Hand-over note after two days with a spray contractor and its dealers.

They treat terraced rice, orchards and wet fields where tractors cannot go and knapsack crews are hard to hire. They want an agricultural spraying drone that carries 20 litres (20 kg) per flight. We expect to build 20,000 a year. Works cost must stay under 3,500 euros, battery included.

What they asked for:
- At least 6 minutes of hover at full load, with a fifth of the charge left.
- Up to 14 L/min of spray, with droplet size changed in the air, apart from the flow.
- Take-off from farm tracks: no more than 3 x 3 m with the rotors turning.
- Packed on a pickup in a space of 1.2 x 1.0 m, 1.0 m high. One person makes it ready without tools, and it must refuse to start if anything is left unlocked.
- Two people lift it: 40 kg at most with battery and empty tank.
- It flies planned rows by itself, holds its height over the crop and notices obstacles ahead and behind.
- Leftover chemical must drain in the field, even with a blocked filter.
- It lives in its own spray mist and in dust, and is rinsed with a garden hose every evening. No jet washing.

Fixed for us: their chargers take our 14-cell pack, so the drone must too. It gives 52.2 V and 15.5 Ah, 180 A continuously and 310 A for 10 s. It weighs 6.6 kg and measures 210 x 112 x 223 mm below its handle. Ribs with spring catches stand on its two narrow sides, 255 mm over the catches. The contacts are in its foot, and it is changed after every flight.

We are a series maker of powered farm equipment. Our shop cannot mould plastic walls over 4.5 mm, and we have no labour for laying up laminates by hand.

---

**What a full tank asks of the pack**

I lay the aircraft out for 32 kg with battery, so 52 kg with 20 kg of liquid. Each of four rotors then lifts 52 x 9.81 / 4 = 128 N. The pack holds 52.2 x 15.5 = 809 Wh. With a fifth kept back, 647 Wh remain, so six minutes of hover may draw 6.5 kW. The second load case is full thrust: 2,200 rpm instead of 1,570 gives 1.96 times the lift, 250 N per rotor.

**Four large rotors in a three-metre square**

A 1,270 mm rotor sweeps 1.27 m² and needs 7.2 N m at 1,570 rpm, or 1.18 kW. Four take 4.7 kW at the shafts and about 5.6 kW from the pack, which gives 6.9 minutes. Four 1.0 m rotors would need 27% more power, 7.1 kW, and last 5.5 minutes. Six rotors of about 1 m also fit the square, but they sweep only 4.7 m² against 5.1 and need half as many motors, controllers and arms again. They could survive a dead motor; four cannot. For cost I draw four; pricing must confirm that six are too dear.

The tank stands behind the battery. Its liquid sits 70 mm aft of centre and the pack 212 mm forward: 20 x 0.070 and 6.6 x 0.212 are both 1.4 kg m. A pack behind the tank would add to the liquid's moment instead.

**Arms that fold but cannot fly unlocked**

Lift bends the arms by 128 x 0.60 = 77 N m in front and 128 x 0.64 = 82 N m behind, at the stop faces. Bought carbon tubes, 40 x 2 mm, are to take it. The weakest place is the 16 mm hose slot in the rear tubes: 67 N m over about 1,410 mm³ is 47 MPa in hover and 92 MPa at full thrust. Strength at the slot's ends, where stress peaks, isn't shown: the supplier must state it and a loaded arm prove it.

The front arms fold 117 degrees back and the rear ones 126 degrees forward. Their axes lean 12 degrees forward, so the front pair rises over the rear pair. A screwed collar would be cheaper than a latch, but it takes several turns and can stay half tight unnoticed. I use a sprung hook with a 6 degree wedge, which friction keeps shut, on a milled tooth. A safety catch props its tail, and a sensor in the frame sees a magnet in the hook. The flight board allows a start only with all four latches shut.

The arm roots are forged 6061, then milled at fork and bore. The latches are sintered stainless steel, with a neck of 14 x 12 mm. The hinge nut sets 4 N m of drag, so a freed arm does not drop. Clips hold the folded front arms; the rear ones rely on drag and weight.

**A frame of castings and sawn lengths**

Two die-cast A380 cross frames carry the hinges, joined by extruded 20 x 40 mm beams. Milling the frames from solid would suit a few hundred, not 20,000 at this cost. Casting asks for drafted walls and open channels; only hinge faces, teeth and joint faces are milled. The beams are sawn, drilled and reamed, and stamped 5052 gussets join them to the rear frame. There a rear rotor's 128 N at 0.585 m gives 75 N m, or 1.5 kN on each of two fitted 8 mm bolts, 50 mm apart. At full thrust they press the 6 mm gusset with 2,940 / (8 x 6) = 61 MPa, against a yield of 160, so they carry it without relying on friction.

The skids are bent 6061 tube, 22 x 1.5 mm, in die-cast sockets.

**Rotors without gears**

A belt drive would allow a smaller motor, but would run in spray and dust. A bought outrunner drives each propeller directly:

| | Needed | Motor gives |
|---|---|---|
| Hover | 7.2 N m | 10 N m rated |
| 2,200 rpm | 14.3 N m | 17 N m peak |

Two 6002 bearings, 31 mm between centres, sit in a die-cast, turned carrier. Lift passes from the bell through the shaft's head and end screw into them, and on to a lip in the carrier.

Laid-up carbon blades need labour that we lack, so the blades are glass-filled nylon. They are 11.5 mm thick at the neck, far over our 4.5 mm limit, so each is moulded in two shots: a core, then a skin. At 2,200 rpm a 0.3 kg blade pulls 0.3 x 0.26 x 230² = 4.1 kN on its 10 mm bolt, 26 MPa in double shear. Acetal bushes let it fold by hand; at 4,100 / (10 x 12) = 34 MPa they and the nylon eye need a warm overspeed run.

**Droplets set by speed, not pressure**

A nozzle ties droplet size to flow. A spinning disc separates them, so a 64 mm acetal disc hangs under each rear motor, in the downwash. At 12,000 rpm its rim runs at 40 m/s. Throwing 4.7 L/min takes 0.078 x 40² = 125 W, or 0.10 N m; 8 L/min at 7,000 rpm needs the same torque. The motor is rated at 0.1 N m and peaks at 0.2, so the drag of air and bearings overloads it: a stronger motor must be chosen.

Two centrifugal pumps sit back to back under the tank. At 8,500 rpm their vanes run at 19 m/s, good for about 1.8 bar shut off. At 8 L/min the vanes of each take 0.133 x 19 x 0.021 = 0.05 N m, before friction, from a motor rated at 0.13. A magnet coupling good for 0.4 N m replaces the shaft seal. The body is moulded PP, the cups and impellers PPS. Liquid passes the strainer from inside to outside, so the cock below empties the tank however clogged the mesh is.

The tank is blow-moulded HDPE and stands on four load cells, which weigh the liquid.

**Sensors, boards and the wet**

Radars look ahead and behind, binocular cameras ahead and down. A tilt motor (0.02 N m) turns the 40 g pilot camera about its own middle; the front radar brings its own scan drive. All these are bought, as are valves, fittings, bearings and antennas.

The power board sits in a finned die-cast case in front of the battery, fed by two copper bars. Each controller rides on its arm under a die-cast heat sink. Soft foam gaskets close these five housings, and all boards are varnished. Nose and tail are moulded ASA, drained rather than sealed.

At the motors' rated torque the pack gives 176 A, so each arm takes 44 A through AWG10 wires inside the tube. The rear tubes also carry a 12 mm spray hose. One CAN bus links controllers, flight board and spray board.

**Building and servicing it**

Beams and frames are bolted first, then landing gear, battery tray and power case. Chin and tail trays come with their boards. Each arm is pinned, then gets latch, motor, controller and propeller. The tank is lowered in with its pumps, the covers close, and the battery slides down between two funnel guides. In the field the pack lifts out from above, and the strainer comes out below with the drain cock.

**Check against the brief**

- 20 litres, 20 kg: met; the tank holds about 27 litres to the brim.
- Hover time: 6.9 minutes by calculation, to be tested. Pieces and wires may come nearer to 35 kg than 32, which would leave 6.4.
- Spray rate: the discs are sized for 16 L/min; to be tested with the stronger disc motors, as are the droplets.
- Size with rotors turning: met, 2.70 x 2.61 m of 3 x 3.
- Packed size: met, about 0.95 x 0.85 x 0.8 m of 1.2 x 1.0 x 1.0.
- Ready without tools: met; latches, arms, blades, pack and lid move by hand, and a clip lets go of its arm at about 40 N.
- Refusing to start unlocked: the four arm latches are watched, with the sensors' switching margin to be tested; missed for the latches' safety catches, the battery's catches and the filler lid, which have no sensor. A magnet and Hall sensor at each safety catch and the lid, and a sealed switch at each battery catch, must join the start check.
- Mass: met, 32 kg by design against 40, with room even at 35 kg.
- Flying rows, holding height and noticing obstacles: to be tested.
- Draining with a blocked filter: met for the tank; a little liquid stays in the pump casings and hoses. A hand-turned plug under each casing, opened with the spray valves held open, must let it out.
- Mist, dust and rinsing: to be tested; water can enter nose and tail and must run out.
- Battery: met in size, with 0.8 mm of play at its ribs, and in hover with 5,600 / 52.2 = 107 A against 180. At full thrust the rotors draw 300 A for 10 s against 310; pumps and discs can add 2 x 2.7 + 2 x 2.9 = 11 A, so spraying at full thrust misses the limit by at least 1 A. The flight board must stop pumps and discs during full thrust, which leaves 10 A for boards and sensors but a gap in the spray.
- Plastic walls up to 4.5 mm: missed at the pump body's cock (17.5 - 12.4 = 5.1 mm) and screw lugs (5.3), the radar base's lower wall (4.8), the atomizer stalks' screw pads (5.2), the feet's ears (4.7) and sole corners (5.2), and the trays' lugs (6); all must be thinned or cored, and the other mouldings searched for thick corners where walls meet.
- Cost: not costed, so 3,500 euros isn't shown; a priced parts list must come before release. Four rotors, castings, sawn beams and moulded blades serve it.

Weak spots still open: one dead motor brings the aircraft down. The crew must therefore keep everyone, themselves included, farther off than it can travel while falling, and the flight board must hold it that far inside the cleared ground; that distance has to be worked out, and will leave strips beside paths unsprayed, which the contractor has yet to be asked about. Blade flutter is estimated to start above 2,700 rpm and needs a rotor stand. Some small plugs share a housing with different pin-outs, and must be marked and checked at assembly.

I have yet to put these changes into the model that follows. All hold up its release, the casing plugs and thinner walls because they alter moulds.

design.py (build123d, millimetres) builds the pieces and their assembly, and ends with product, the parts list, where each made piece names the folder of its shop programs. Its other words: bodies: what moves as one, the first standing still; joins: how the copies of a body hold; joints: a tree, each at 0 in the pose drawn; stops: copies that meet at the end of a range; followers: pushed along until they touch; springs: their two ends; order: each copy with the way it comes from, and how far; show: about six seconds of the product at work; limbs: a latch, tab or flap that bends as part of its piece; carries: the load of its use; yearly: how many are made in a year; spec: the ratings, loads, sizes and flows of such a product; drives: what moves each axis; tools: tool points with their payload; balances: it walks, flies, swims or balances; harnesses: wires and cables with their ends, holds and runs, cut to length. Part 1 of 4:

FILE: design.py
"""Four-rotor crop sprayer, 20 litres. The nose points to -y and the aircraft's left is +x."""

from collections import defaultdict, namedtuple
from functools import cache
from itertools import accumulate
from math import copysign, cos, pi, radians, sin, sqrt, tan

from build123d import *


DRAFT = 1  # degrees, on moulded and die-cast walls
WALL = 2.5  # of loaded mouldings
SKIN = 2.2  # of covers
WALL_ROUND, RIB_ROUND = 1.2, 0.6  # inside corners of mouldings: between walls, and at the roots of ribs
SHUT_OFF = 3  # degrees, where a mould's steel shuts on steel
SEAL_T, SEAL_SET = 2, 1.3  # foam gaskets of the controllers and the power case, free and fitted
BOARD, BOARD_CORNER, BOARD_HOLE = 1.6, 5, 3.2
CLEAR = {3: 3.4, 4: 4.5, 5: 5.5, 6: 6.6}  # clearance holes
PITCH = {3: 0.5, 4: 0.7, 5: 0.8, 6: 1, 8: 1.25}

# Frame. Each end is drawn in its own plane with the arms reaching to -y; the rear one is turned round.
End = namedtuple("End", "y z turn sweep arm fold cheek knee rake socket bar joint gap horn pad")
FRONT = End(y=-367, z=511, turn=0, sweep=31, arm=600, fold=117, cheek=130, knee=-458, rake=14.5, socket=100, bar=293, joint=116, gap=44, horn=144, pad=135)
REAR = End(y=269, z=365, turn=180, sweep=41, arm=640, fold=126, cheek=150, knee=402, rake=-26.5, socket=80, bar=208, joint=123, gap=50, horn=158, pad=155)
CANT = 12  # the fold axes lean forward, so that the folded arms stack
FRAME_HALF, FRAME_FLOOR, FRAME_WALL, FRAME_SILL = 22, 3, 4.2, 8
FRAME_BAR = (8, 68)  # front and back of the channel between the hinges
STUB_HALF = 31
HORN_T, BRACE_Y = 8, 78
FITTED_D, CLAMP_BOLTS = 8, [(-8, 11.5), (8, -11.5)]  # each frame joint has two fitted bolts in reamed holes, a gap apart, and two plain ones
TRAY_SCREWS = [(k * x, y) for k in (1, -1) for x, y in ((78, 19), (56, 46))]  # next to the trays' walls
NOSE_SCREWS = [(k * (FRONT.cheek - HORN_T / 2), FRONT.horn - 8) for k in (1, -1)]  # tie the nose cover to the tips of the horns
WHIP_AT = (134, 90)
BEAM_W, BEAM_H, BEAM_WALL, BEAM_SLOPE = 20, 40, 2.5, 18
BEAM_WEB = (3.5, 6)
BEAM_SPAN = (-30, 465)  # stations along the beam count from the front joint
BEAM_X = FRONT.cheek + BEAM_W / 2
AT_BAY, AT_MEMBER, AT_CLIP, AT_GUSSET = (46, 90), 119, 150, 354
CLIP_PORTS = (-13, 13)
AT_CELLS = ((272, -1), (436, 1))  # load point and the way that the cell points
CELL_SCREWS, CELL_H, CELL_STOP = (-34, -48), 18, 0.4
MEMBER_PORT = 10
GUSSET_T = 6

# Arm hinge and latch: x runs out along the arm from the stop face, the pin stands at +y.
HINGE_X, PIN_Y, PIN_D, KNUCKLE_R = 190, 36, 10, 12
KNUCKLE_HALF, EAR_IN, EAR_OUT = 21.5, 22.5, 30.25  # the fork is wider than the pin's shoulder: its nut sets 4 N m of drag, so that a freed arm does not fall
ROOT_LEN, ROOT_FLOOR, ROOT_WAY, ROOT_PEG = 80, 8, 34, 68
TOOTH_X, TOOTH_Y, WEDGE = -6, -42.5, 6
LATCH_AT, LATCH_H, LATCH_OPEN, LATCH_PAD = (18, -38), 12, 18, -26
LATCH_THROAT, LATCH_BACK, THROAT_ROUND = 8, 22, 3  # the hook's neck, from the line through the pivot
SPRING_X, SPRING_D, SPRING_LEN, SPRING_SEAT = 36, 8, 22, 3
CATCH_AT, TAIL_R, CATCH_REACH, CATCH_OPEN = (50.5, -8), 4, 18.2, 180  # the safety catch on the latch's tail
SENSOR_X = -18
TARGET_D, TARGET_T, TARGET_DEEP = 6, 3, 3.2  # the sensor's disc magnet 6 x 3 lies below the latch's land
TUBE_D, TUBE_WALL, TUBE_END = 40, 2, 40
ROLL = 8  # the motors are clocked on the tubes to stand upright
HOSE_SLOT, GROMMET_D = 150, ROOT_WAY + 0.8
GROMMET_Y, CLIP_X, CLIP_D, CLIP_REACH, FRAME_EYE, EYE_D = 8, 52, 11.1, 10, 116, 26

# Motor and propeller: z is the shaft, from the tube's axis.
BASE_X, BASE_W, BASE_TOP, CAP_BOTTOM = (-40, 30), 68, 44, -26
FOOT_HOLES = [(x, y) for x in (-16, 16) for y in (-25.5, 25.5)]  # four M6 on a 60 circle
STATOR_D, STATOR_BORE, STATOR_SEAT, STATOR_Z = 100, 40, 39.94, (56, 84)
YOKE_D, YOKE_BORE, YOKE_Z = 118, 111, (55, 88)
BEARING_Z, BEARING_SIZE, BEARING_SEAT = (42, 73), (15, 32, 9), 31.98  # 6002 with C3 clearance in N7; the lower one stands out as the motor's pilot
LEDGE_D, LEDGE_GAP = 29, 0.2  # abutment for the lower 6002's outer ring
FAN_D, BELL_TOP, SPIGOT_D, HUB_CIRCLE = 128, 96, 22, 36
HUB_PLATE, HUB_TOP, CLAMP_T = (113, 120), 135, 4  # 1 more than the blade bolt's shoulder, so that its nut sets the friction
BLADE_PIVOT, BLADE_EYE, BLADE_BORE, BLADE_ROOT, HUB_POST = 45, 19.5, 12, 13, 6.5
BLADE_SWING, BLADE_HEEL = 95, 18.8
BLADE_Z = (HUB_PLATE[1] + HUB_TOP) / 2
BLADE_ROWS = [  # from the pivot, chord, thickness, pitch, leading edge, rise; the thick inner half keeps flutter above 2700 rpm
    (14, 30, 11.5, 1, 15, 0), (40, 40, 11.5, 6, 17, 0), (75, 66, 11, 16, 23, 2), (120, 88, 10, 19, 29, 5), (175, 93, 9.2, 17, 32, 9),
    (255, 85, 8, 14, 30, 17), (350, 72, 6.4, 11, 26, 28), (450, 57, 4.7, 9, 20, 41), (535, 42, 3.2, 7.5, 12, 53), (590, 22, 1.8, 7, -2, 62)]
CORE_END, CORE_SHARE, CORE_SKIN, CORE_BOSS = 470, 0.38, 3.2, 18  # the first shot of a blade: its reach, its share of the thickness
ROTOR_PHASE = {"front left": 50, "front right": 150, "rear left": 130, "rear right": 40}
CLOCKWISE = ("front left", "rear right")

# Speed controller
ESC_X, ESC_SIZE, ESC_RIM, ESC_TOP = -196, (136, 62), 44, 57
ESC_ROOM, PAD_T = 3.8, 2  # above the board; the 2.3 high transistors squeeze the pad by a quarter
ESC_PROPS = [(x, y) for x in (21, 34) for y in (-16, 16)] + [(44, 0)]  # hold the board up under the transistors
ESC_BOARD = (129, 55)
ESC_SCREWS = [(x, y) for x in (-60, 60) for y in (-23, 23)]
ESC_STRAPS, ESC_STRAP_Y = (-44, 44), 26
ESC_WAY = (17, 44, 22)  # middle, length and width of the cable slot
ESC_FETS, LENS_X, PHASE_PADS = 26, -58, (12, 0, -12)
PHASE_W, PHASE_FLOOR, PHASE_MOUTH = 38, 31, (70, 0, 37.5)  # the motor's socket

# Atomizer, under the rear motors
STALK_FOOT, STALK_END, HOUSING_END, FEED_END = -36, -122, -170, -188
HOUSING_D, DISC_D, DISC_Z = 46, 64, -203
FEED_X, FEED_Z, ELBOW_Z, VALVE_Z, VALVE_WAY = 46, -181, -4, -110, -87
HOSE_D, COLLET_D, PORT_D = 12, 11.85, 7
FITTING_D, FITTING_DEEP, ELBOW_REACH, VALVE_REACH, STUD_LEN = 21, 21, 30, 33, 24  # of push-in fittings for 12 mm tube, ISO 14743

# Landing gear
SKID_D, SKID_WALL, SKID_BEND, SKID_X, SKID_Z, SPLAY = 22, 1.5, 45, 205, 14, 8
SKID_HUMP = [(-343, 14), (-246, 70), (186, 70), (283, 14)]
FEET_Y = (-376, 314)
SOCKET_FLANGE, SOCKET_SCREWS, LEG_SHORT, LEG_BOLT = 7, [(0, -20), (0, 20), (19, 0)], 12, 24
SOCKET_FLAT, TUBE_PLAY = 25.4, 0.2
BAR_D, BAR_SHORT, BAR_SCREW, TEE_LEN = 16, 13, 27, 37
BAR_STRAP_Y, DOWN_STRAPS, RADAR_STRAPS = 13, 14, 50

# Covers. A facet is its bearing from the front, its rise, and a point on it.
NOSE_RIM, NOSE_TOP, NOSE_ARCH, CHIN_FLOOR = -8, 112, 38, -48
NOSE_PLAN = [(0, (0, -144)), (15, (48, -143)), (60, (109, -127)), (87, (144, -66))]
FOREHEAD, SHOULDER = (0, 42, (0, -141, 58)), (88, 50, (143, 0, 52))
SKIRT = 3  # lean of the covers' upright facets
NOSE = [*((a, SKIRT, (*p, NOSE_RIM)) for a, p in NOSE_PLAN), FOREHEAD, (32, 40, (104, -125, 48)), (66, 50, (141, -66, 56)), SHOULDER,
        (0, 90, (0, 0, NOSE_TOP)), (180, 55, (0, 62, NOSE_TOP)), (180, SKIRT, (0, 156, 0))]
CHIN = [*((a, -35, (*p, NOSE_RIM)) for a, p in NOSE_PLAN), (128, -8, (146, -42, NOSE_RIM)), (180, -8, (0, 60, NOSE_RIM)), (0, -90, (0, 0, CHIN_FLOOR))]
NOSE_LUGS = [(NOSE[1], 52), (NOSE[2], 56)]  # facet, and how far along it
LUG_HALF = 3
RIB_X, RIB_T = 46, 1.4
NOSE_VENT, VENT_DEEP = ((53, -122), 40, 6, 45), 3  # the slanted vents under the front camera, seen from above
RADAR_Y, RADAR_D, RADAR_SEAM, RADAR_TOP = -414, 86, 656, 780
RADAR_SCREWS, RADAR_BOSS = [(-32, 0), (32, 0), (0, 32)], 14
NOSE_GATE = (0, -50, NOSE_TOP)  # under the radar
POST_AT, POST_TOP, HELIX_LEN = (110, -308), 674, 32
STEREO_UP, STEREO_SCREWS = 62, 16
LAMP_AT = (20, -21)  # along and up the chin's cheek
CAMERA_AT, GIMBAL_SCREWS, GIMBAL_Z = (-108, -45), [(-12, -80), (12, -80)], -22
DECK = 10  # from the bottom of chin and tail to their boards
Card = namedtuple("Card", "at size")
FLIGHT_CARD, RADIO_CARD, SPRAY_CARD = Card((-34, -35), (124, 64)), Card((64, -35), (60, 64)), Card((0, -62), (140, 96))
TAIL_RIM, TAIL_TOP, TAIL_FLOOR, TAIL_SLOT = -8, 50, -37, -3
TAIL_PLAN = [(0, (0, -140)), (62, (76, -140)), (90, (128, -20))]  # clears the open latches
TAIL = [*((a, SKIRT, (*p, TAIL_RIM)) for a, p in TAIL_PLAN), (0, 50, (0, -138, 26)), (62, 50, (76, -136, 28)), (0, 90, (0, 0, TAIL_TOP))]
TAIL_TRAY = [*((a, -16, (*p, TAIL_RIM)) for a, p in TAIL_PLAN), (135, -8, (134, -12, TAIL_RIM)), (180, -8, (0, 60, TAIL_RIM)), (0, -90, (0, 0, TAIL_FLOOR))]
TAIL_LUGS = [(TAIL[0], 52), (TAIL[1], 96)]

# Battery bay and power case
BAY_FLOOR, BAY_T, BAY_BEND, BAY_Y = 367, 2, 3, (-316, -156)
BATTERY_HALF, BATTERY_Y, BATTERY_TOP = 105, (-268, -156), 590
GUIDE_Y, GUIDE_Z, CATCH_Z = -189, (390, 540), 512
RIB_HALF, BAY_PLAY, PLUG_PINS = 12, 0.8, (-40, 40)
PLUG_Y, PLUG_H, BUS_X, BUS_W, BUS_T = -246, 12, 22, 16, 2
CASE_HALF, CASE_H, CASE_Y, CASE_DEEP, CASE_FINS, CASE_DRAFT = 110, 92, -275, 32, 10, 0.6
POWER_BOARD, POWER_DEEP = (206, 76), 4
POWER_SCREW_X, POWER_SCREW_Y = 92, 30
POWER_SCREWS = [(i * POWER_SCREW_X, k * POWER_SCREW_Y) for i in (-1, 1) for k in (-1, 1)] + [(0, -POWER_SCREW_Y)]  # the fifth holds the lid on the long lower rim
CASE_FEET = [(x, -281) for x in (-60, 60)]

# Tank and pumps
TANK_WALL, TANK_ROUND, TANK_TOP, SUMP_Z = 3, 14, 622, 190  # filled to 20 litres by weight; 27 to the brim
TANK_SEAT = BEAM_H / 2 + CELL_H + 2  # the shoulders lie parallel to the beams
TANK_SLOPE = (180, -52, (100, 172, 318))
TANK_CORNER = (129, 4, (163, 219, 550))  # stands 30 clear of the rear blades' tips
TANK_UPPER = [(90, 0, (163, 0, 0)), (0, 4, (100, -34, 540)), (48, 2, (163, -4, 540)), (180, 0, (150, 266, 500)), (0, 90, (50, 0, TANK_TOP)),
              (0, 62, (150, -4, 580)), (180, 45, (150, 266, 584)), (180, -42, (150, 266, 458)), TANK_CORNER]
TANK_BELLY = [(90, 0, (108, 0, 0)), (0, -1, (100, -120, 400)), (90, -22, (108, 0, 312)), (0, -90, (80, 0, 242)), TANK_SLOPE,
              (180, 0, (100, 172, 350)), (135, 0, (108, 152, 350)), (0, 40, (100, -120, 410)), (0, 90, (100, 0, 540))]
TANK_SUMP = [(90, -38, (48, 0, SUMP_Z)), (0, -2, (40, -126, 380)), (62, 0, (40, -126, 300)), (90, 0, (84, 0, 0)), (180, -35, (40, 58, SUMP_Z)),
             (0, -90, (30, 0, SUMP_Z)), (180, 52, (40, -110, 420))]
TANK_PANEL = [(24, 510, 10), (188, 458, 10), (200, 478, 10), (194, 566, 10), (24, 566, 10)]
FILLER_Y, FILLER_D, FILLER_TOP, FILLER_LEAD = 150, 98, 648, 8
DRAIN_Y, DRAIN_D, DRAIN_Z = -68, 36, 170
FLOAT_Y, METER_UP, METER_SCREWS = 10, -46, 26
PUMP_TOP, PUMP_EAR, PUMP_ROUND, SPINDLE_SEAT = 45.5, 30, 1.5, 5.1
PUMP_Z, PUMP_FLANGE, PUMP_RIM, PUMP_LUG, PUMP_CIRCLE = 142, 76, 4, 10, 64
CASING_D, CASING_X, OUTLET_X, OUTLET_Z, OUTLET_END = 50, (29, 46), 35, 19, 50
STUD_THREAD, STUD_DEEP = (13.157, 1.337), 8  # G1/4
STRAINER_D, STRAINER_TOP, WELL_END, COCK_THREAD, COCK_DEEP = 21, 22, -26, (27, 2), 11
PUMP_BUSH = (5.06, 8, 21)
CUP_END, LANTERN_RIM, LANTERN_END, PUMP_MOTOR = 25, 9, 38, 24  # from the volute's face

ADD, CUT, KEEP = Mode.ADD, Mode.SUBTRACT, Mode.INTERSECT
UP, DOWN = (0, 0, 1), (0, 0, -1)
FLIP = Rot(X=180)
ALONG_Y = Plane((0, 0, 0), (1, 0, 0), (0, 1, 0))


# ---------------------------------------------------------------- features

def lean(length, angle=DRAFT):
    return abs(length) * tan(radians(angle))


def polar(r, angle):
    return r * cos(radians(angle)), r * sin(radians(angle))


def ring(d, count, start=0):
    return [polar(d / 2, start + 360 * k / count) for k in range(count)]


def seat(point, z, x=None):
    """A place at a point, with its z along a direction."""
    return Location(Plane(point, x_dir=x, z_dir=z))


def spot(place, *point):
    return (place * Pos(*point)).position


def aim(place, *way):
    return spot(place, *way) - place.position


def outline(points):
    """A polygon; a third number rounds that corner."""
    with BuildSketch(mode=Mode.PRIVATE) as s:
        Polygon(*[p[:2] for p in points], align=None)
        for p in points:
            if len(p) > 2:
                fillet(s.vertices().sort_by_distance((p[0], p[1], 0))[0], p[2])
    return s.sketch


def both_sides(half):
    return half + [(-p[0], *p[1:]) for p in reversed(half)]


def corners(x0, x1, y0, y1, r=0):
    return [(x, y, r) if r else (x, y) for x, y in ((x0, y0), (x1, y0), (x1, y1), (x0, y1))]


def rect(x0, x1, y0, y1, r=0):
    return outline(corners(x0, x1, y0, y1, r))


def pad(length, width, r=0, x=0, y=0):
    return rect(x - length / 2, x + length / 2, y - width / 2, y + width / 2, r)


def slot(length, width, x=0, y=0, angle=0):
    with BuildSketch(mode=Mode.PRIVATE) as s:
        with Locations((x, y)):
            SlotOverall(length, width, rotation=angle)
    return s.sketch


def prism(sketch, z0, z1, slope=0, on=Plane.XY, mode=ADD):
    """Extrudes a sketch from z0 to z1, its walls leaning in by slope."""
    solid = Solid.extrude(Pos(Z=z0) * sketch.face(), (0, 0, z1 - z0))
    if slope:
        walls = [f for f in solid.faces() if abs(f.normal_at().Z) < 0.5]
        solid = solid.draft(walls, Plane((0, 0, z0), z_dir=(0, 0, z1 - z0)), slope)
    add(on * solid, mode=mode)


def turned(profile, at=(0, 0), on=Plane.XY, mode=ADD):
    """Revolves a profile of (radius, z) about the upright through at."""
    add(on * (Pos(*at) * Solid.revolve(Plane.XZ * outline(profile).face(), 360, Axis.Z)), mode=mode)


def post(d, z0, z1, at=(0, 0), slope=0, on=Plane.XY, mode=ADD):
    turned([(0, z0), (d / 2, z0), (d / 2 - lean(z1 - z0, slope), z1), (0, z1)], at, on, mode)


def bore(d, z0, z1, at=(0, 0), slope=0, on=Plane.XY):
    post(d, z0, z1, at, slope, on, CUT)


def hole(at, along, d, depth):
    return {"at": list(at), "along": list(along), "d": d, "depth": depth}


def tapped(at, along, size, depth):
    return {**hole(at, along, round(size - PITCH[size], 1), depth + 2 * PITCH[size]), "tap": size, "tap_depth": depth}


def reamed(at, along, d, depth):
    return {**hole(at, along, round(d - 0.2, 1) if d < 13 else int(2 * d - 0.2) / 2, depth), "ream": d}


def under(place, d, depth, above=1):
    """A hole under the head of a screw that stands at this place."""
    return hole(spot(place, 0, 0, above), aim(place, *DOWN), d, depth + above)


def drill(holes):
    for h in holes:
        on, r = Plane(h["at"], z_dir=h["along"]), h.get("ream", h["d"]) / 2
        turned([(0, 0), (r, 0), (r, h["depth"]), (0, h["depth"] + 0.6 * r)], on=on, mode=CUT)
        if "tap" in h:
            bore(h["tap"], 0, h["tap_depth"], on=on)
        if "countersink" in h:
            turned([(0, 0), (h["countersink"] / 2, 0), (0, h["countersink"] / 2)], on=on, mode=CUT)


def valleys(solid):
    """The sharp hollow edges of a solid."""
    normals = defaultdict(list)
    for face in solid.faces():
        for edge in face.edges():
            normals[edge].append(face.normal_at(edge @ 0.5))
    return [edge for edge, (a, *b) in normals.items() if b and a.get_angle(b[0]) > 10 and solid.is_inside(edge @ 0.5 + (a - b[0]) * 0.3)]


def facet(row, side=1, along=0, up=0, out=0):
    """The place on a facet: z points out of it and y up it."""
    bearing, rise, (x, y, z) = row
    level, high = polar(1, rise)
    back, across = polar(1, side * bearing)
    return seat((side * x, y, z), (level * across, -level * back, high), (back, across, 0)) * Pos(side * along, up, out)


def gem(rows, radius, inset=0, crown=0):
    """The body inside some facets and their mirror images, with rounded edges; inset gives the room in it.
    With a crown, faces that lie along x rise by that angle to a seam at x = 0."""
    with BuildPart(mode=Mode.PRIVATE) as p:
        Box(1500, 1500, 1500)
        for row in rows:
            for side in (1, -1) if row[0] % 180 and not crown else (1,):
                plane = Plane(facet(row, side))
                if crown and not row[0] % 180:
                    plane = Plane(plane.origin, z_dir=plane.z_dir + Vector(lean(1, crown), 0, 0))
                split(bisect_by=plane.offset(-radius), keep=Keep.BOTTOM)
        if crown:
            split(bisect_by=Plane.YZ.offset(-radius))
        offset(amount=radius - inset, kind=Kind.ARC)
        if crown:
            split(bisect_by=Plane.YZ)
    return p.part


# ---------------------------------------------------------------- places

def end_place(end):
    return Location((0, end.y, end.z), (CANT, 0, 0)) * Rot(Z=end.turn)


def hinge_place(end, side):
    """On a frame, upright, with x along the arm."""
    return Pos(side * HINGE_X, 0) * Rot(Z=90 - side * (90 + end.sweep))


def fork_place(end, side):
    """The same, turned over where the arm folds clockwise."""
    return hinge_place(end, side) * Rot(X=90 - 90 * side)


BEAM = Pos(spot(end_place(FRONT), 0, FRONT.joint, 0)) * Rot(X=-BEAM_SLOPE)
NOSE_PLACE, TAIL_PLACE = end_place(FRONT), end_place(REAR)
CASE = seat((0, CASE_Y, BAY_FLOOR + CASE_H / 2), (0, -1, 0), (1, 0, 0))


def meet(start, way, place):
    """Where a line meets the xy plane of a place."""
    normal = aim(place, *UP)
    return Vector(start) + Vector(way) * ((place.position - Vector(start)).dot(normal) / Vector(way).dot(normal))


def leg(end, side):
    """A leg's corner at the ground, and the way up it."""
    level, inward = polar(1, SPLAY)
    high, back = polar(level, end.rake)
    return Vector(side * SKID_X, end.knee, SKID_Z), Vector(-side * inward, back, high)


def socket_lean(end):
    return leg(end, 1)[1].get_angle(aim(end_place(end), *UP))


def socket_place(end, side):
    knee, way = leg(end, side)
    down = aim(end_place(end), *DOWN)
    return seat(meet(knee, way, end_place(end) * Pos(Z=-FRAME_HALF)), -way, down - way * down.dot(way))


def socket_screws(end):
    """Places of the screws that hold both sockets, on the frame's floor."""
    return [end_place(end).inverse() * socket_place(end, side) * Rot(Y=socket_lean(end)) * Pos(*p, -FRAME_FLOOR) * FLIP for side in (1, -1) for p in SOCKET_SCREWS]


def tee_place(end, side):
    knee, way = leg(end, side)
    inward = Vector(-side, 0, 0)
    return seat(meet(knee, way, Pos(Z=end.bar)), way, inward - way * inward.dot(way))


def joint_bolts(end, middle=0, angle=0):
    """The bolts of a frame joint, the fitted ones first."""
    return [tuple(spot(Pos(middle, 0) * Rot(Z=-angle), *point))[:2] for point in ((-end.gap / 2, 0), (end.gap / 2, 0), *CLAMP_BOLTS)]


def joint_holes(starts, along, depth):
    return [reamed(at, along, FITTED_D, depth) for at in starts[:2]] + [hole(at, along, CLEAR[6], depth) for at in starts[2:]]


def cheek_bolts(end):
    """y and z of the holes in a frame's horn."""
    return joint_bolts(end, end.joint, CANT + BEAM_SLOPE if end == FRONT else 0)


def tooth_back(y):
    """A point of the wedge face on which the latch draws the arm against its stop."""
    return TOOTH_X - (y - LATCH_AT[1]) * tan(radians(WEDGE)), y


def beam_yz(station, z=0):
    return tuple(spot(BEAM, 0, station, z))[1:]


def card_holes(card):
    return [(sx * (card.size[0] / 2 - 5), sy * (card.size[1] / 2 - 5)) for sx in (-1, 1) for sy in (-1, 1)]


def card_screws(*cards):
    return [(card.at[0] + x, card.at[1] + y) for card in cards for x, y in card_holes(card)]


def lug_screws(lugs):
    return [facet(row, side, along, 8) for row, along in lugs for side in (1, -1)]


def lamp_place(side):
    return facet(CHIN[1], side, *LAMP_AT)


def post_place(side):
    """An antenna post stands upright on the nose's shoulder, its x pointing downhill."""
    face = NOSE_PLACE * facet(SHOULDER, side)
    normal = aim(face, *UP)
    return seat(meet((side * POST_AT[0], POST_AT[1], 0), UP, face), UP, (normal.X, normal.Y, 0))


def cable_clip_place(side):
    """On the drafted back wall of the front frame."""
    return seat((side * CLIP_X, FRAME_BAR[1] - lean(FRAME_HALF), 0), (0, *polar(1, DRAFT)), (side, 0, 0))


def meter_inlet(side):
    return Pos(side * 14, -20, 12) * Rot(X=45)


def cell_place(side, station, way):
    return BEAM * Pos(side * BEAM_X, station, BEAM_H / 2) * Rot(Z=90 - 90 * way)


RADAR = Pos(meet((0, RADAR_Y, 0), UP, NOSE_PLACE * Pos(Z=NOSE_TOP)))
RADAR_BASE_H = RADAR_SEAM - RADAR.position.Z
STEREO = facet(FOREHEAD, up=STEREO_UP)
METER = facet(TANK_SLOPE, along=TANK_SLOPE[2][0], up=METER_UP, out=4)
SENSOR = seat((SENSOR_X, 0.3 - STUB_HALF, 0), (0, -1, 0))
TEE_BRANCH = Rot(Y=90 - SPLAY)
TEE_SCREWS = [seat((0, 14.5, 0), (0, 1, 0)), seat(spot(TEE_BRANCH, 0, 11.5, BAR_SCREW), (0, 1, 0))]


# ---------------------------------------------------------------- frame

def frame_holes(end):
    holes = [under(p, CLEAR[5], 6) for p in socket_screws(end)]
    for side in (1, -1):
        holes += joint_holes([(side * (end.cheek + 2), y, z) for y, z in cheek_bolts(end)], (-side, 0, 0), HORN_T + 5)
        fork = fork_place(end, side)
        holes.append(tapped(spot(fork, SENSOR_X, -STUB_HALF - 1, 0), aim(fork, 0, 1, 0), 6, 14))
        if end == REAR:
            holes += [tapped((side * WHIP_AT[0], WHIP_AT[1], -FRAME_HALF), UP, 6, 6), hole((side * FRAME_EYE, FRAME_BAR[1], 0), (0, -1, 0), EYE_D, 6)]
        else:
            holes.append(tapped(cable_clip_place(side).position, aim(cable_clip_place(side), *DOWN), 3, 6))
    return holes + [tapped((*point, FRAME_HALF), DOWN, 3, 9) for point in NOSE_SCREWS if end == FRONT]


TOOTH_FOOT, HORN_FACE = -STUB_HALF - 0.1, 84  # where the milled faces run out


def nut_face_depth(end):
    return -FRAME_HALF + (FRAME_FLOOR + 0.2 if end == REAR else -0.3)


def cross_frame(end, cast):
    """A channel with a hinge seat at each end and two horns for the beams."""
    hinge, low, top = hinge_place(end, 1), -FRAME_HALF, FRAME_HALF
    along, across = polar(1, end.sweep)

    def at(x, y, *r):
        return (*tuple(spot(hinge, x, y))[:2], *r)

    def corner(offset, y, r):
        return at((offset * along - y) / across, offset, r)

    inner = STUB_HALF - FRAME_WALL
    outside = [corner(-STUB_HALF, FRAME_BAR[0], 20), at(TOOTH_X - 1.8, -STUB_HALF, 3), at(TOOTH_X - 1, TOOTH_Y, 1.5), at(0.1, TOOTH_Y + 0.1), at(1.4, TOOTH_Y + 1.5), at(-0.5, STUB_HALF),
               at(-2, PIN_Y + 11), (end.cheek + 12, BRACE_Y, 10), (end.cheek - 4, BRACE_Y), (end.cheek - 4, FRAME_BAR[1])]
    channel = [corner(-inner, FRAME_BAR[0] + FRAME_WALL, 24), at(-30, -inner, 10), at(-3.4, -25, 2), at(-2, -19), at(6, -19), at(6, 23.6), at(-6, 23.6, 4), at(-42, 25.2, 30),
               (end.cheek + 4, FRAME_BAR[1] - FRAME_WALL, 8)]
    x = end.cheek
    pocket = [at(-9, 27.6), at(-9, 42.6), (x + 11, BRACE_Y - 4), (x, BRACE_Y - 4), (x, 68), (x + 5, 68)]  # the brace is cored from both sides, leaving a web
    with BuildPart() as p:
        with Locations(hinge * Pos(0, PIN_Y) * Rot(Z=end.fold)):
            post(2 * KNUCKLE_R - 1, low, top, slope=DRAFT)
            prism(outline([(10, -KNUCKLE_R), (15, -KNUCKLE_R, 1.5), (15, -8, 2), (8, -3), (4, -7.5)]), low, top, DRAFT)  # heel: the folded arm's stop
        back = x - HORN_T - 0.8
        prism(outline([(back - 2, 66), (x - 0.2, 66), (x - 0.2, 86), (x + 0.8, 89), (x + 0.8, end.horn), (back, end.horn, 3), (back, HORN_FACE), (back + 0.8, 71, 5)]), low, top, 0.6)
        if end == REAR:
            prism(outline([(x - 23, 66), (x - 4, 66), (x - 4, 122), (x - 23, 100, 6)]), low, low + FRAME_FLOOR, 3)  # shelf for the whip antenna
            prism(outline([(end.horn + 1, 6), (end.horn + 1, top + 1), (end.horn - 9, top + 1)]), back - 1, x + 2, on=Plane.YZ, mode=CUT)  # lets the load cell's screw and its key pass
        mirror(about=Plane.YZ)
        prism(outline(both_sides(outside)), low, top, DRAFT)
        with BuildPart(mode=CUT):
            prism(outline(both_sides(channel)), low + FRAME_FLOOR, top + 1, -1.4)
            for side in (1, -1):
                prism(rect(-10, 10, -40, 40), low, low + FRAME_SILL, 25, hinge_place(end, side), CUT)  # a sill ties the knuckle to the tooth
        for side in (1, -1):
            for z0, z1 in ((low, -2), (top, 2)):
                prism(outline([(side * u, v, 2) for u, v in pocket]), z0, z1, 1.4, mode=CUT)
        for point in TRAY_SCREWS:
            bore(4.9, low + FRAME_FLOOR, low, point, 3)
        for side in (1, -1):
            pin = tuple(spot(fork_place(end, side), 0, PIN_Y))[:2]
            turned([(0, low), (9.3, low), (9.2, -KNUCKLE_HALF), (6.5, -KNUCKLE_HALF), (5, 1.5 - KNUCKLE_HALF), (0, 1.5 - KNUCKLE_HALF)], pin, mode=CUT)
            if cast:
                for z in (low, top):
                    bore(11, z, 0, pin, 1.4)
            else:
                bore(PIN_D + 2, low, top, pin)
                turned([(0, top), (KNUCKLE_R - 1, top), (KNUCKLE_R - 1, KNUCKLE_HALF), (6.5, KNUCKLE_HALF), (5.5, KNUCKLE_HALF - 1), (0, KNUCKLE_HALF - 1)], pin, mode=CUT)
                prism(rect(0, 6, -46, 12), low, top, on=fork_place(end, side), mode=CUT)
                prism(outline([tooth_back(-50), (*tooth_back(TOOTH_FOOT), 6), (-22, TOOTH_FOOT), (-22, -50)]), low, top, on=fork_place(end, side), mode=CUT)
                prism(rect(side * (x - HORN_T - 20), side * (x - HORN_T), HORN_FACE, end.horn + 10, 6), nut_face_depth(end), top, mode=CUT)
                prism(rect(side * x, side * (x + 4), 80, end.horn + 4), low, top, mode=CUT)
        if not cast:
            drill(frame_holes(end))
    return p.part


def make_front_frame(cast=False):
    return cross_frame(FRONT, cast)


def make_rear_frame(cast=False):
    return cross_frame(REAR, cast)


CLIP_SCREWS = [tuple(spot(Rot(X=CANT + BEAM_SLOPE), 0, 0, z))[1:] for z in CLIP_PORTS]


def beam_holes():
    across = [(s, 0, CLEAR[5]) for s in AT_BAY]
    across += [(AT_MEMBER, z, CLEAR[5]) for z in (-MEMBER_PORT, MEMBER_PORT)] + [(AT_CLIP + s, z, CLEAR[4]) for s, z in CLIP_SCREWS]
    holes = [hole((BEAM_W / 2, s, z), (-1, 0, 0), d, BEAM_W + 3) for s, z, d in across]
    for end, station in ((FRONT, 0), (REAR, AT_GUSSET)):
        holes += joint_holes([(BEAM_W / 2, s, z) for s, z in joint_bolts(end, station)], (-1, 0, 0), BEAM_W + 3)
    return holes + [hole((0, s + way * y, BEAM_H / 2), DOWN, CLEAR[5], BEAM_H + 3) for s, way in AT_CELLS for y in CELL_SCREWS]


def beam_section():
    """A box with two webs that keep the bolts from crushing it and cradle the fitted ones."""
    x, y, (near, far) = BEAM_W / 2 - BEAM_WALL, BEAM_H / 2 - BEAM_WALL, BEAM_WEB
    with BuildSketch(mode=Mode.PRIVATE) as s:
        add(pad(BEAM_W, BEAM_H, 3))
        for low, high in ((-y, -far), (-near, near), (far, y)):
            add(rect(-x, x, low, high, 0.8), mode=CUT)
    return s.sketch


def make_side_beam():
    with BuildPart() as p:
        prism(beam_section(), *BEAM_SPAN, on=ALONG_Y)
        drill(beam_holes())
    return p.part


def member_section():
    """An I section with a bead for the screws along each edge."""
    quarter = [(1.5, 4, 1), (5, 6, 1.5), (5, 15, 3)]
    return outline(both_sides([(x, -y, r) for x, y, r in reversed(quarter)] + quarter))


def member_holes():
    return [tapped((side * FRONT.cheek, 0, z), (-side, 0, 0), 5, 13) for side in (1, -1) for z in (-MEMBER_PORT, MEMBER_PORT)]


def make_middle_member():
    with BuildPart() as p:
        prism(member_section(), -FRONT.cheek, FRONT.cheek, on=Plane.YZ)
        drill(member_holes())
    return p.part


GUSSET_BOLTS = [beam_yz(*point) for point in joint_bolts(REAR, AT_GUSSET)], [tuple(spot(TAIL_PLACE, 0, y, z))[1:] for y, z in cheek_bolts(REAR)]
GUSSET_EDGE = [(*beam_yz(AT_GUSSET + s, z), 8) for s, z in ((-38, -18), (-38, 20), (36, 20))]
GUSSET_EDGE += [(*tuple(spot(TAIL_PLACE, 0, REAR.joint + y, z))[1:], 8) for y, z in ((-37, 12), (-37, -21), (37, -21))]


def gusset_holes():
    return [h for bolts in GUSSET_BOLTS for h in joint_holes([(*point, GUSSET_T) for point in bolts], DOWN, GUSSET_T + 3)]


def make_gusset():
    with BuildPart() as p:
        prism(outline(GUSSET_EDGE), 0, GUSSET_T)
        drill(gusset_holes())
    return p.part


def clip_place(side):
    """On the beam's outer face: x points out, y along the fold axis."""
    return Pos(spot(BEAM, side * REAR.cheek, AT_CLIP, 0)) * Rot(X=CANT) * seat((0, 0, 0), (0, -side, 0), (side, 0, 0))


def clip_pins():
    return [Plane.YZ * (Pos(y, 0) * make_round((0, 0), (1.7, 0), (1.55, 14), (0, 14))) for y in CLIP_PORTS]


def clip_seat():
    """Where the folded front arm crosses the clip."""
    folded = clip_place(1).inverse() * NOSE_PLACE * hinge_place(FRONT, 1) * Pos(0, PIN_Y) * Rot(Z=FRONT.fold) * Pos(0, -PIN_Y)
    return tuple(meet(folded.position, aim(folded, 1, 0, 0), Location()))[:2]


def make_arm_clip():
    """The folded front arm lifts the upper jaw by 4 on its way in, and takes about 40 N to pull out."""
    x, y = clip_seat()
    with BuildSketch() as s:
        add(outline([(0, -19), (12, -19, 10), (x - 2, y - 23), (x - 22, y - 4), (14, 22, 20), (0, 22)]))
        with Locations((x, y)):
            Circle(TUBE_D / 2 + 5)
            Circle(TUBE_D / 2 + 0.8, mode=CUT)
        add(outline([(x, y), (x + 13, y - 48), (x + 50, y), (x + 40, y + 48)]), mode=CUT)
        add(Pos(x, y) * outline([polar(TUBE_D / 2 + 0.8, 51), (15, 15.7, 2), (25, 22, 1), (23, 25.2, 1), (15.5, 20.5), polar(TUBE_D / 2 + 4.9, 58)]))  # lead-in
    with BuildPart() as p:
        prism(s.sketch, 0, 8, DRAFT)
        prism(outline([(2.5, -16.5, 1), (11, -16.5, 7), (x - 6.5, y - 24.5, 1), (x - 18, y - 17.5, 8), (x - 24, y - 8.5, 1), (15, 19.5, 20), (2.5, 19.5, 1)]), 1.5, 8, -2, mode=CUT)
        mirror(about=Plane.XY)
        for y in CLIP_PORTS:
            post(8.4, 1, 16, (y, 0), on=Plane.YZ)
        add(clip_pins(), mode=CUT)
    return p.part


BAY_BOLTS = [beam_yz(s) for s in AT_BAY]
PLUG_SCREWS = [(x, PLUG_Y) for x in (-42, 42)]
BAY_SIDE = [(BAY_Y[1], BAY_BOLTS[1][1] + 12, 6), (-221, BAY_BOLTS[0][1] + 12, 6), (-221, 470, 10), (-262, BAY_FLOOR + 22, 10), (BAY_Y[0], BAY_FLOOR + 16, 6)]


def make_battery_tray():
    x, low = FRONT.cheek, BAY_FLOOR - BAY_T
    with BuildPart() as p:
        prism(outline(both_sides([(x, low, BAY_BEND + BAY_T), (x, 560)])), -BAY_Y[0], -BAY_Y[1], on=Plane.XZ)
        prism(outline(both_sides([(x - BAY_T, BAY_FLOOR, BAY_BEND), (x - BAY_T, 560)])), -BAY_Y[0], -BAY_Y[1], on=Plane.XZ, mode=CUT)
        prism(outline([(BAY_Y[0], low), (BAY_Y[1], low), *BAY_SIDE]), -x, x, on=Plane.YZ, mode=KEEP)
        for point in BAY_BOLTS:
            bore(CLEAR[5], -x, x, point, on=Plane.YZ)
        for point in CASE_FEET + PLUG_SCREWS:
            bore(CLEAR[5], low, BAY_FLOOR, point)
    return p.part


def battery_guide(side):
    """Two rails for the battery's rib, with a funnel above and a window for its catch."""
    (low, top), near = GUIDE_Z, RIB_HALF + BAY_PLAY
    with BuildPart() as p:
        prism(outline(both_sides([(17, GUIDE_Z[0], 4), (17, 470, 8), (30, 490, 8), (30, GUIDE_Z[1], 4)])), 0, WALL, 3)
        for k in (-1, 1):
            rail = [(near, low + 4), (near + WALL, low + 4), (near + WALL, top - 14), (near + 5 + WALL, top - 4), (near + 5, top - 3), (near, top - 13)]
            prism(outline([(k * x, z) for x, z in rail]), WALL, 14, DRAFT)
        fillet(ShapeList(valleys(p.part)).group_by(Axis.Z)[0], WALL_ROUND)
        prism(outline([(top - 8, WALL), (top + 1, WALL), (top + 1, 0.8)]), -near, near, on=Plane.YZ, mode=CUT)
        prism(rect(-9.5, 9.5, CATCH_Z - 14, CATCH_Z, 1), WALL, 0, -3, mode=CUT)
        for y, z in BAY_BOLTS:
            bore(CLEAR[5], 0, WALL, (side * (GUIDE_Y - y), z), -3)
    return p.part


def make_left_guide():
    return battery_guide(1)


def make_right_guide():
    return battery_guide(-1)


# ---------------------------------------------------------------- landing gear

def skid_points(side):
    tops = [spot(socket_place(end, side), 0, 0, LEG_SHORT) for end in (FRONT, REAR)]
    return [tops[0], leg(FRONT, side)[0], *(Vector(side * SKID_X, y, z) for y, z in SKID_HUMP), leg(REAR, side)[0], tops[1]]


def leg_bolt(end):
    return seat((0, 14.3, end.socket - LEG_BOLT), (0, 1, 0))


def skid_holes(side):
    return [h for end in (FRONT, REAR) for h in (under(socket_place(end, side) * leg_bolt(end), 5.2, 29, -2), under(tee_place(end, side) * TEE_SCREWS[0], 3.3, 8, -2))]


def skid(side):
    points = skid_points(side)
    with BuildPart() as p:
        with BuildLine() as path:
            FilletPolyline(*points, radius=SKID_BEND)
        with BuildSketch(Plane(points[0], z_dir=points[1] - points[0])):
            Circle(SKID_D / 2)
            Circle(SKID_D / 2 - SKID_WALL, mode=CUT)
        sweep(path=path.wire())
        drill(skid_holes(side))
    return p.part


def make_left_skid():
    return skid(1)


def make_right_skid():
    return skid(-1)


def socket_holes(end):
    flange = Rot(Y=socket_lean(end))
    return [under(leg_bolt(end), 5.2, 32), reamed((0, 0, end.socket), DOWN, SKID_D + TUBE_PLAY, end.socket + 16),
            *(tapped(spot(flange, *point), aim(flange, *UP), 5, 9) for point in SOCKET_SCREWS)]


def leg_socket(end, cast):
    flange = Plane(Rot(Y=socket_lean(end)))
    with BuildPart() as p:
        post(53, -20, 30, slope=1.5)
        split(bisect_by=flange.offset(SOCKET_FLANGE), keep=Keep.BOTTOM)
        split(bisect_by=ALONG_Y.offset(SOCKET_FLAT), keep=Keep.BOTTOM)  # land for the gate
        post(27.5, end.socket, -20, slope=-DRAFT)
        split(bisect_by=flange)
        if cast:
            bore(21, end.socket, -20, slope=0.9)
        else:
            drill(socket_holes(end))
    return p.part


def make_front_socket(cast=False):
    return leg_socket(FRONT, cast)


def make_rear_socket(cast=False):
    return leg_socket(REAR, cast)


TEE_CORE = (12, (0, 3.4))


def tee_room():
    return make_round((0, -20), (10.6, -20), (10.1, 0), (10.6, 20), (0, 20))


def tee_holes():
    return [hole(spot(TEE_BRANCH, 0, 0, TEE_LEN), aim(TEE_BRANCH, *DOWN), BAR_D + 0.5, TEE_LEN - 3), reamed((0, 0, 20), DOWN, SKID_D + TUBE_PLAY, 42),
            *(under(place, 4.5, 6) for place in TEE_SCREWS)]


def make_bar_tee(cast=False):
    with BuildPart() as p:
        turned([(0, -20), (13.4, -20), (14, 0), (13.4, 20), (0, 20)])
        post(22, 0, TEE_LEN, slope=0.5, on=TEE_BRANCH)
        for place in TEE_SCREWS:
            post(10, -4, 0, slope=3, on=place)
        ends = [(TEE_LEN / cos(radians(SPLAY)) + k * lean(20, SPLAY), -20 * k) for k in (1, -1)]
        with BuildPart(mode=KEEP):
            for y in (-20, 20):
                prism(outline([(-13.6, -20), *ends, (-13.6, 20)]), 0, y, DRAFT, Plane.XZ)
        if cast:
            add(tee_room(), mode=CUT)
            bore(TEE_CORE[0], 39, 7, TEE_CORE[1], 0.6, Plane.YZ)
        else:
            drill(tee_holes())
    return p.part


def bar_place(end):
    return Pos(0, *tuple(tee_place(end, 1).position)[1:])


def bar_half(end):
    return round(tee_place(end, 1).position.X - BAR_SHORT - 0.6)


def bar_holes(end):
    return [under(bar_place(end).inverse() * tee_place(end, side) * TEE_SCREWS[1], 3.3, 8, -2) for side in (1, -1)]


def cross_bar(end):
    with BuildPart() as p:
        post(BAR_D, -bar_half(end), bar_half(end), on=Plane.YZ)
        bore(BAR_D - 2 * SKID_WALL, -bar_half(end), bar_half(end), on=Plane.YZ)
        drill(bar_holes(end))
    return p.part


def make_front_bar():
    return cross_bar(FRONT)


def make_rear_bar():
    return cross_bar(REAR)


FOOT_SCREW = seat((4, 19, 0), (1, 0, 0))


def foot_holes():
    return [under(FOOT_SCREW, CLEAR[3], 12)]


def make_foot(cast=False):
    """A slit sleeve with a sole; a screw draws its two ears together."""
    with BuildSketch() as s:
        Circle(SKID_D / 2 + 2.6)
        add(rect(-10, 10, -SKID_Z, -6, 1.5))
        add(rect(-5.5, 4, 8, 25, 1.5))
    with BuildPart() as p:
        prism(s.sketch, 0, 13, 0.6)
        bore(SKID_D, 0, 13, slope=-0.6)
        prism(rect(-0.8, 0.8, 0, 30), 0, 13, -0.6, mode=CUT)
        mirror(about=Plane.XY)
        prism(outline(both_sides([(13, -20), (13, 11), (4, 26)])), -20, 20, on=Plane.ZY, mode=KEEP)
        if not cast:
            drill(foot_holes())
    return p.part


def strap(d, ears):
    """Half a ring under a tube of diameter d that lies along x, with an ear for a screw at each end."""
    with BuildPart() as p:
        post(d + 2 * WALL, -6, 6, on=Plane.YZ)
        prism(pad(12, 2 * ears + 12), -1, -4)
        prism(slot(2 * ears + 10, 11, angle=90), -1, -d, DRAFT, mode=KEEP)
        bore(d, -6, 6, on=Plane.YZ)
        for y in (-ears, ears):
            bore(3.8, -1, -4, (0, y), -DRAFT)
            bore(7, -4, -20, (0, y), -DRAFT)
    return p.part


def make_bar_strap():
    return strap(BAR_D, BAR_STRAP_Y)


def make_arm_strap():
    return strap(TUBE_D, ESC_STRAP_Y)


# ---------------------------------------------------------------- arms

ROOT_PEGS = [seat((ROOT_PEG, 0, k * 23.9), (0, 0, k)) for k in (1, -1)]
EAR_LEAD = [(-13.5, EAR_IN + 2), (-9.5, EAR_IN)]


def root_holes():
    return [*({**reamed((0, PIN_Y, k * EAR_OUT), (0, 0, -k), PIN_D, 12), "countersink": PIN_D + 1} for k in (1, -1)), reamed((*LATCH_AT, 14), DOWN, 4.97, 31),
            *(tapped(place.position, aim(place, *DOWN), 5, 7) for place in ROOT_PEGS)]


def make_arm_root(forged=False):
    """A tapered sleeve for the tube, with a fork for the hinge and another for the latch."""
    gap = LATCH_H / 2 + 0.2
    with BuildSketch() as ear:
        with Locations((0, PIN_Y)):
            Circle(KNUCKLE_R - 0.5)
        add(outline([(0, 2), (44, 2), (44, 15), (7, PIN_Y + 9), (0, PIN_Y)]))
    with BuildPart() as p:
        prism(ear.sketch, -33, 33)
        prism(outline([(-13, -30.8), (0, -31.6), (15, -30.8), (46, -14), (46, 14), (15, 30.8), (0, 31.6), (-13, 30.8)]), -60, 0, on=Plane.XZ, mode=KEEP)
        prism(outline([(-1, 2), (50, 5), (50, -5), (-1, -5)]), -33, 33, mode=CUT)
        turned([(0, 0), (28.5, 0), (27.7, 15), (24.3, 56), (23.2, ROOT_LEN), (0, ROOT_LEN)], on=Plane.YZ)
        lug = outline([(0, -10), (0, -49), (25, -47.5, 6), (32, -28, 4), (78, -26.5), (78, -10)])
        add(Solid.extrude(Pos(Z=-15) * lug.face(), (0, 0, 30)) & Solid.extrude(Plane.XZ * outline([(0, -13), (30, -11.5), (58, -6), (80, -4.7), (80, 4.7), (58, 6), (30, 11.5), (0, 13)]).face(), (0, -60, 0)))
        if not forged:
            prism(rect(-20, 60, PIN_Y - KNUCKLE_R, 60), -EAR_IN, EAR_IN, mode=CUT)
            for k in (1, -1):
                prism(rect(-20, 60, PIN_Y - KNUCKLE_R, 60), k * EAR_OUT, k * 40, mode=CUT)
                prism(outline([(x, k * z) for x, z in (*EAR_LEAD, (EAR_LEAD[0][0], EAR_IN))]), -60, KNUCKLE_R - PIN_Y, on=Plane.XZ, mode=CUT)
            prism(rect(-5, 90, -60, LATCH_PAD), -gap, gap, mode=CUT)
            bore(SPRING_D + 0.5, LATCH_PAD - 1, LATCH_PAD + SPRING_SEAT, (SPRING_X, 0), on=ALONG_Y)
            r = TUBE_D / 2 + 0.1
            turned([(0, -1), (ROOT_WAY / 2, -1), (ROOT_WAY / 2, ROOT_FLOOR), (r, ROOT_FLOOR), (r, ROOT_LEN - 0.5), (r + 0.5, ROOT_LEN), (0, ROOT_LEN)], on=Plane.YZ, mode=CUT)
            drill(root_holes())
    return p.part


def latch_outline():
    """About the pivot. The hook is a self-locking wedge with 3 degrees of take-up; then the heel meets the arm root, and holds it ready while the arm is folded.
    Beyond the hook come a land for the sensor's magnet and a ramp that rides over the tooth."""
    hook, heel, (x, y), r = TOOTH_X - LATCH_AT[0], LATCH_PAD - LATCH_AT[1] - 0.7, CATCH_AT, TAIL_R
    return outline([(hook, 0, 0.4), (hook - 16, 0), (hook - 26, -6.4, 1), (hook - 18, -13, 3), (hook, -LATCH_BACK, 10), (-10, -LATCH_BACK, 10), (5, -13),
                    (20, y - r), (x + r, y - r, r - 0.1), (x + r, y + r, r - 0.1), (10, y + r, 2), (5, 6, 4), (-8, heel, 2), (-13, heel, 0.5),
                    (-13, -LATCH_THROAT, THROAT_ROUND), (hook + lean(LATCH_THROAT, WEDGE), -LATCH_THROAT, THROAT_ROUND)])


LATCH_CORE = 4.6
TARGET = seat((SENSOR_X - LATCH_AT[0], 0, 0), (0, 1, 0))


def catch_holes(at=(0, 0)):
    return [hole((*at, 9), DOWN, 3, 19)]


def latch_holes():
    return [hole((SPRING_X - LATCH_AT[0], -3, 0), (0, -1, 0), SPRING_D + 0.5, SPRING_SEAT + 0.85), reamed((0, 0, LATCH_H / 2), DOWN, 5.03, LATCH_H + 3), *catch_holes(CATCH_AT),
            under(TARGET, TARGET_D + 0.1, TARGET_DEEP)]


def make_latch(pressed=False):
    with BuildPart() as p:
        prism(latch_outline(), -LATCH_H / 2, LATCH_H / 2)
        bore(LATCH_CORE, -LATCH_H, LATCH_H)
        if not pressed:
            drill(latch_holes())
    return p.part

def make_safety_catch(cast=False):
    """A prop between the latch's tail and the arm root: the latch cannot be pressed until it is flipped outward."""
    side = LATCH_H / 2 + 0.1
    with BuildPart() as p:
        prism(rect(-6, CATCH_REACH + 1, -side - 2, side + 2), 0, 7, 0.6, Plane.YZ)
        prism(rect(-8, TAIL_R + 0.05, -side, side), 0, 7, -0.6, Plane.YZ, CUT)
        prism(rect(TAIL_R + 2.2, CATCH_REACH - 3.2, -side, side, 1), 0, 7, -DRAFT, Plane.YZ, CUT)
        mirror(about=Plane.YZ)
        prism(outline(both_sides([(8, 4), (4, -4, 3), (0.5, -4.6)]) + [(-8, 20), (8, 20)]), -10, 10, mode=KEEP)
        post(2 * CATCH_REACH, -10, 10, mode=KEEP)
        if not cast:
            drill(catch_holes())
    return p.part


def make_latch_spring():
    return make_sleeve(SPRING_D - 2, SPRING_D, SPRING_LEN)


def make_root_grommet():
    """Plugs the arm and grips its cable near the hinge pin; the slit lets it go round a finished harness."""
    r = CLIP_D / 2 - 0.2
    with BuildPart() as p:
        post(GROMMET_D, 2, 6, slope=DRAFT)
        prism(rect(GROMMET_Y, ROOT_WAY, -0.6, 0.6), 2, 6, -DRAFT, mode=CUT)
        turned([(0, 2), (r, 2), (r + 0.1, 4.5), (r + 1.2, 6), (0, 6)], (GROMMET_Y, 0), mode=CUT)
    return p.part


def make_arm_tube(end, side):
    start = ROOT_FLOOR - end.arm
    with BuildPart() as p:
        post(TUBE_D, start, TUBE_END, on=Plane.YZ)
        bore(TUBE_D - 2 * TUBE_WALL, start, TUBE_END, on=Plane.YZ)
        bore(5.1, -30, 30, (ROOT_PEG - end.arm, 0), on=Rot(X=side * ROLL))
        prism(slot(*ESC_WAY[1:], ESC_X + ESC_WAY[0]), 0, 30, mode=CUT)
        bore(16, 0, -30)  # for the key
        bore(2.3, 0, 30, (TUBE_END - 5, 0), on=Plane.XZ)
        if end == REAR:
            prism(slot(64, 16, HOSE_SLOT - end.arm), 0, -30, mode=CUT)
            bore(FITTING_D + 3, 0, -30, (FEED_X, 0))  # for the elbow
    return p.part


def base_plan(inset=0):
    return rect(BASE_X[0] + inset, BASE_X[1] - inset, inset - BASE_W / 2, BASE_W / 2 - inset, 11 - inset)


def base_boss(x, y):
    return slot(24, 12, x, y + copysign(6, y), 90)


def make_motor_base():
    """A hollow saddle between tube and motor. It closes solid on its cap, and both are bonded to the tube; a ledge in its well keeps the bearings in the motor."""
    with BuildPart() as room:
        prism(base_plan(WALL), BASE_TOP, 3.5, DRAFT)
        bore(TUBE_D + 6, -50, 50, on=Plane.YZ)
        for point in FOOT_HOLES:
            prism(base_boss(*point), BASE_TOP, 0, -DRAFT, mode=CUT)
        bore(35.5, BASE_TOP, 0, slope=-DRAFT)
    with BuildPart() as well:
        post(BEARING_SIZE[1] + 0.2, BASE_TOP, BEARING_Z[0] - LEDGE_GAP, slope=DRAFT)
        post(LEDGE_D, BEARING_Z[0] - LEDGE_GAP, 0, slope=DRAFT)
        bore(TUBE_D + 6, -50, 50, on=Plane.YZ)
    with BuildPart() as p:
        prism(base_plan(), BASE_TOP, 0, DRAFT)
        add([room.part, well.part], mode=CUT)
        bore(TUBE_D + TUBE_PLAY, -50, 50, on=Plane.YZ)
        for point in FOOT_HOLES:
            bore(8, BASE_TOP, 0, point, DRAFT)
    return p.part


def base_cap_body(inset=0):
    with BuildPart(mode=Mode.PRIVATE) as p:
        prism(base_plan(inset), 0, CAP_BOTTOM + inset, DRAFT)
        if not inset:
            fillet(p.edges().group_by(Axis.Z)[0], 2.5)
    return p.part


def make_base_cap():
    """Clamps the tube from below; its hollow key enters the tube and leads the atomizer's cable."""
    with BuildPart() as p:
        add(base_cap_body())
        add(base_cap_body(WALL), mode=CUT)
        for point in FOOT_HOLES:
            prism(base_boss(*point), 0, CAP_BOTTOM + 2, -DRAFT)
        add(base_cap_body(), mode=KEEP)
        bore(TUBE_D + TUBE_PLAY, -50, 50, on=Plane.YZ)
        post(15.9, CAP_BOTTOM + 2, -17.5, slope=DRAFT)
        bore(11, -17, CAP_BOTTOM, slope=DRAFT)
        for point in FOOT_HOLES:
            bore(7.6, 0, CAP_BOTTOM, point, 1.2)
    return p.part


END_CAP_SCREW = seat((-23.1, 0, 5), (-1, 0, 0))


def end_cap_body():
    with BuildPart(mode=Mode.PRIVATE) as p:
        turned([(0, 0), (23.1, 0), (22.4, 34, 7), (0, 34)])
    return p.part


def end_cap_slot():
    with BuildPart(mode=Mode.PRIVATE) as p:
        prism(pad(FITTING_D + 5, 16, y=-20), 0, 29, SHUT_OFF)
    return p.part


def make_end_cap(cast=False):
    """Closes the tube. The slot below drains it and passes the spray line."""
    with BuildPart() as p:
        add(end_cap_body())
        turned([(0, 0), (20.3, 0), (19.7, 31.5, 4.5), (0, 31.5)], mode=CUT)
        add(end_cap_slot(), mode=CUT)
        if not cast:
            drill([under(END_CAP_SCREW, 3.1, 5)])
    return p.part


def carrier_holes():
    return [tapped((*point, BASE_TOP), UP, 6, 13) for point in FOOT_HOLES]


CARRIER_LIP, CARRIER_TOP = BEARING_Z[1] + BEARING_SIZE[2], 85


def make_stator_carrier(cast=False):
    """The motor's foot and bearing tube."""
    z, seat_r, post_r = BASE_TOP, BEARING_SEAT / 2, STATOR_SEAT / 2
    foot = [(55, z), (54.7, z + 3.5), (22, z + 3.5, 1.5), (21.7, STATOR_Z[0] + 0.4 * cast)]
    if cast:
        tube = [(post_r + 0.85, STATOR_Z[0] + 0.4), (post_r + 0.3, CARRIER_TOP), (13.4, CARRIER_TOP), (13.6, CARRIER_LIP - 0.4), (seat_r - 1.2, CARRIER_LIP - 0.4), (seat_r - 0.3, z)]
    else:
        tube = [(post_r, STATOR_Z[0]), (post_r, CARRIER_TOP - 0.5), (post_r - 0.5, CARRIER_TOP), (13.4, CARRIER_TOP), (13.6, CARRIER_LIP), (seat_r, CARRIER_LIP), (seat_r, z + 0.5), (seat_r + 0.5, z)]
    with BuildPart() as p:
        turned(foot + tube)
        for point in FOOT_HOLES:
            post(12, z + 3, z + 11, point, 2)
            bore(4.7, z + 11, z, point, 2)
        with PolarLocations(44, 10, 18):
            prism(slot(19, 11, angle=90), z, z + 4, -4, mode=CUT)
        if not cast:
            drill(carrier_holes())
    return p.part


def bell_holes():
    return [tapped((*point, BELL_TOP + 1), DOWN, 5, 13) for point in ring(HUB_CIRCLE, 4)]


BELL_HUB, BELL_SPIGOT, BELL_DISC = CARRIER_LIP, 84.5, 92


def make_motor_bell(cast=False):
    """Carries the magnet ring; the vanes round its rim draw air over the windings."""
    r, stock = YOKE_BORE / 2, 0.4 * cast
    spigot = [(r + 0.5, YOKE_Z[1] - stock), (r + 0.3, BELL_SPIGOT)] if cast else [(r, YOKE_Z[1]), (r, BELL_SPIGOT + 0.5), (r - 0.5, BELL_SPIGOT)]
    eye = [(7.1, BELL_HUB - stock), (6.6, BELL_TOP + stock)] if cast else [(7.5, BELL_HUB), (7.5, BELL_TOP)]
    with BuildPart() as p:
        turned([(25 - 1.5 * stock, BELL_TOP + stock), (28, BELL_DISC + 2), (FAN_D / 2 - 0.2, BELL_DISC + 2), (FAN_D / 2, BELL_DISC), (r + 2.7, BELL_DISC), (r + 2.5, YOKE_Z[1] - stock), *spigot,
                (r - 2.2, BELL_SPIGOT), (r - 2.6, BELL_DISC, 1), (12.4, BELL_DISC, 1), (12, BELL_HUB + 1.2), (10.2, BELL_HUB + 1), (10.1, BELL_HUB - stock), *eye])
        with PolarLocations(r + 5, 24):
            prism(pad(6, 2), BELL_DISC, YOKE_Z[1] + 0.5, 3)
        for a in range(0, 360, 90):
            prism(Rot(Z=a) * slot(14, 10.5, HUB_CIRCLE / 2 - 1.75), BELL_DISC, 87, 3)
        with PolarLocations(41, 8, 22.5):
            prism(slot(20, 9, angle=90), BELL_DISC, BELL_TOP, 4, mode=CUT)
        if not cast:
            drill(bell_holes())
    return p.part


SHAFT_D, SHAFT_PRESS, SHAFT_HEAD, SHAFT_THREAD = 15.005, 15.03, 4, 16  # k5 in the bearings
SHAFT_END = BEARING_Z[0] + 0.5  # short, so that the end screw clamps both inner rings and their spacer against the bell


def make_motor_shaft():
    """Its head takes the lift from the bell and centres the propeller."""
    r, top = SHAFT_D / 2, BELL_TOP + SHAFT_HEAD
    with BuildPart() as p:
        turned([(0, SHAFT_END), (r - 0.5, SHAFT_END), (r, SHAFT_END + 0.5), (r, BELL_HUB), (SHAFT_PRESS / 2, BELL_HUB + 1), (SHAFT_PRESS / 2, BELL_TOP),
                (SPIGOT_D / 2 - 0.03, BELL_TOP), (SPIGOT_D / 2 - 0.03, top), (0, top)])
        drill([tapped((0, 0, SHAFT_END), UP, 6, SHAFT_THREAD)])
    return p.part


SPACER = (28, 31.9, BEARING_Z[1] - BEARING_Z[0] - BEARING_SIZE[2])
